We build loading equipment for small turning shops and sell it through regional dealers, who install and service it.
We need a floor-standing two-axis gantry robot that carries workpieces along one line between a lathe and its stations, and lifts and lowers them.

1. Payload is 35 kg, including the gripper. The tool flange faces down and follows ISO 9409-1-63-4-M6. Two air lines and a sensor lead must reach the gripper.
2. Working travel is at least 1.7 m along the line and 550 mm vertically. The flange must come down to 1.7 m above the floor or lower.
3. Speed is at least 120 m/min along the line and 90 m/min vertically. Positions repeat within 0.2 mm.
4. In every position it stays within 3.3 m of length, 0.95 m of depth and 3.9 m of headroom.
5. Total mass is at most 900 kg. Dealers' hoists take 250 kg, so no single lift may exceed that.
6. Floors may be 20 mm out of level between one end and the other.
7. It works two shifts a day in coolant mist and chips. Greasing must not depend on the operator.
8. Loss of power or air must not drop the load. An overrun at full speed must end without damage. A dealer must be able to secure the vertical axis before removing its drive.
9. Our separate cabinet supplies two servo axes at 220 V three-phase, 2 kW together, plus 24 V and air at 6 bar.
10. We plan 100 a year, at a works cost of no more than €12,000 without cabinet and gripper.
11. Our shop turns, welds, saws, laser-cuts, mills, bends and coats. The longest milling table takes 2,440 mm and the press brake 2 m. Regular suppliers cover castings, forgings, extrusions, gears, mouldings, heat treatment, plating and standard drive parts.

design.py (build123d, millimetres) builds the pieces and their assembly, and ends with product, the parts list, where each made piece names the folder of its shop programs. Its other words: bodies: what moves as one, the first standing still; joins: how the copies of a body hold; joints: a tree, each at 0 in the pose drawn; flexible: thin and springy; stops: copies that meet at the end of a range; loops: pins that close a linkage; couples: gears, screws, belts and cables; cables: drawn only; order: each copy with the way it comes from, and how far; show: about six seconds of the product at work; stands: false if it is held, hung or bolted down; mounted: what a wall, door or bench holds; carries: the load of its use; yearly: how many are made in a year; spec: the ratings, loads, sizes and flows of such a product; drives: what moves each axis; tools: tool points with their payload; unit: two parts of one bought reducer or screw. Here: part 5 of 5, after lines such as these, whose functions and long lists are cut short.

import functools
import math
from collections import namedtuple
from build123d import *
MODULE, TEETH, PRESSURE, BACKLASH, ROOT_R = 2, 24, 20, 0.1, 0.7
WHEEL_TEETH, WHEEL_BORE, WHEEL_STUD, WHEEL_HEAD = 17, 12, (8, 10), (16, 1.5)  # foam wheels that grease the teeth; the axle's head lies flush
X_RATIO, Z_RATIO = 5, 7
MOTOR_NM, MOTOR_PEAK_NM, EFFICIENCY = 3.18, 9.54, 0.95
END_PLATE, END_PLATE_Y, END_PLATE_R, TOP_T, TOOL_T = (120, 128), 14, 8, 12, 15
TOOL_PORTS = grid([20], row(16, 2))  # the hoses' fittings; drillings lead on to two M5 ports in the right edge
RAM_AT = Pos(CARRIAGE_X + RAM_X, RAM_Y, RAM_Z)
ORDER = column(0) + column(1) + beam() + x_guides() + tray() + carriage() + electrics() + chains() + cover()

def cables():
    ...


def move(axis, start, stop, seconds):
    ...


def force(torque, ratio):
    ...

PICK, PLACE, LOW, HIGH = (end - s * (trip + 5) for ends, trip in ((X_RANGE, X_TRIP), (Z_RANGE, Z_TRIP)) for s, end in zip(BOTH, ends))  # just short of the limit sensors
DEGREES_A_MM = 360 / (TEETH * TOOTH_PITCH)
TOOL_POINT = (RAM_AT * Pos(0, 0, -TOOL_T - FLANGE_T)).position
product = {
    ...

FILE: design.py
    "couples": [
        {"follows": "X pinion", "drive": "X", "ratio": -DEGREES_A_MM, "between": ["Pinion-1", "X rack-1"]},
        {"follows": "X rotor", "drive": "X pinion", "ratio": X_RATIO, "between": ["X reducer sun-1", "X reducer carrier-1"], "unit": True},
        {"follows": "X wheel", "drive": "X", "ratio": -DEGREES_A_MM * TEETH / WHEEL_TEETH, "between": ["X grease wheel-1", "X rack-1"]},
        {"follows": "Z pinion", "drive": "Z", "ratio": DEGREES_A_MM, "between": ["Pinion-2", "Z rack-1"]},
        {"follows": "Z rotor", "drive": "Z pinion", "ratio": Z_RATIO, "between": ["Z reducer sun-1", "Z reducer carrier-1"], "unit": True},
        {"follows": "Z wheel", "drive": "Z pinion", "ratio": -TEETH / WHEEL_TEETH, "between": ["Z grease wheel-1", "Pinion-2"]}],
    "drives": [
        {"joint": "X", "by": ["X motor stator-1", "X motor rotor-1"], "rated": force(MOTOR_NM, X_RATIO), "peak": force(MOTOR_PEAK_NM, X_RATIO), "speed": 2330},
        {"joint": "Z", "by": ["Z motor stator-1", "Z motor rotor-1"], "rated": force(MOTOR_NM, Z_RATIO), "peak": force(MOTOR_PEAK_NM, Z_RATIO), "speed": 1670, "brake": True}],
    "tools": [{"on": "Tool flange-1", "at": TOOL_POINT, "payload_kg": 35}],
    # Drivers, PLC, safety relays and the stop button are in a cabinet of their own. The button makes a category 1 stop: both drivers brake at
    # peak torque, and after 0.3 s the safety relay drops their contactor and the Z brake's relay. Without mains, each driver shorts its motor's
    # windings through its dynamic brake, and the Z brake falls in.
    # Rails, all from that cabinet, by way of the socket panel on the right column:
    #   220 V three-phase from each servo driver, behind its own 10 A breaker, 6 A rated, 18 A peak:
    #   M23 socket, 4 x 1.5 mm2 with earth, to its motor's power plug.
    #   24 V 0.7 A from the brake relay, fused at 2 A: a pair in the Z power cable, to the Z brake.
    #   5 V 0.2 A and the serial line from each driver: M12 socket, shielded cable, to its motor's encoder plug.
    #   24 V 1.5 A from the PLC's supply: M12 socket, twelve cores, to the junction board, fused there. The board feeds three X and three Z
    #   sensors and the tool socket, and passes two PLC outputs to the valve and the grease pump. The four limit signals go straight to the
    #   drivers' overtravel inputs, which brake within 2 ms; the two homes and the tool's two signals go to the PLC, which lets X run only while Z is home.
    #   The limits are normally closed and the homes normally open, so a broken lead stops its axis and never says that the ram is up.
    #   Air at 6 bar, from the cabinet's air set, whose pressure switch stops the cycle: 8 mm hose to the valve, two 6 mm hoses to the check valve
    #   on the ram, and on to the tool plate. The valve's spring end is piped to shut the gripper, and the check valve keeps it shut if the air fails.
    #   Earth: 6 mm2 from the cabinet to the first earth screw of each column, and on from the right one to panel, tray and duct.
    # Ten grease lines go from the pump to eight blocks and two wheels. Hoses and grease lines are listed as cables
    "cables": cables(),
    "order": ORDER,
    "show": move("X", 0, PICK, 0.35) + move("Z", 0, LOW, 0.65) + move("Z", LOW, HIGH, 0.8) + move("X", PICK, PLACE, 1.6)
    + move("Z", HIGH, LOW, 0.8) + move("Z", LOW, 0, 0.65) + move("X", PLACE, 0, 1.55),
    "carries": [{"on": ["Tool flange-1"], "newtons": 345}],
    "stands": False,
    "mounted": ["Floor plate-1", "Floor plate-2"],  # four M16 anchors each
    "spec": {"grams": 800000,
             "volts": 220, "watts": 2000,
             "flows": [{"of": "air", "bar": 6, "bore": 1.8, "in": (RAM_AT * Pos(x, y, 16)).position, "out": (RAM_AT * Pos(END_PLATE[0] / 2 - 1, y, -TOOL_T / 2)).position}
                       for x, y in TOOL_PORTS]}}  # from the hoses' ends to the gripper's two ports
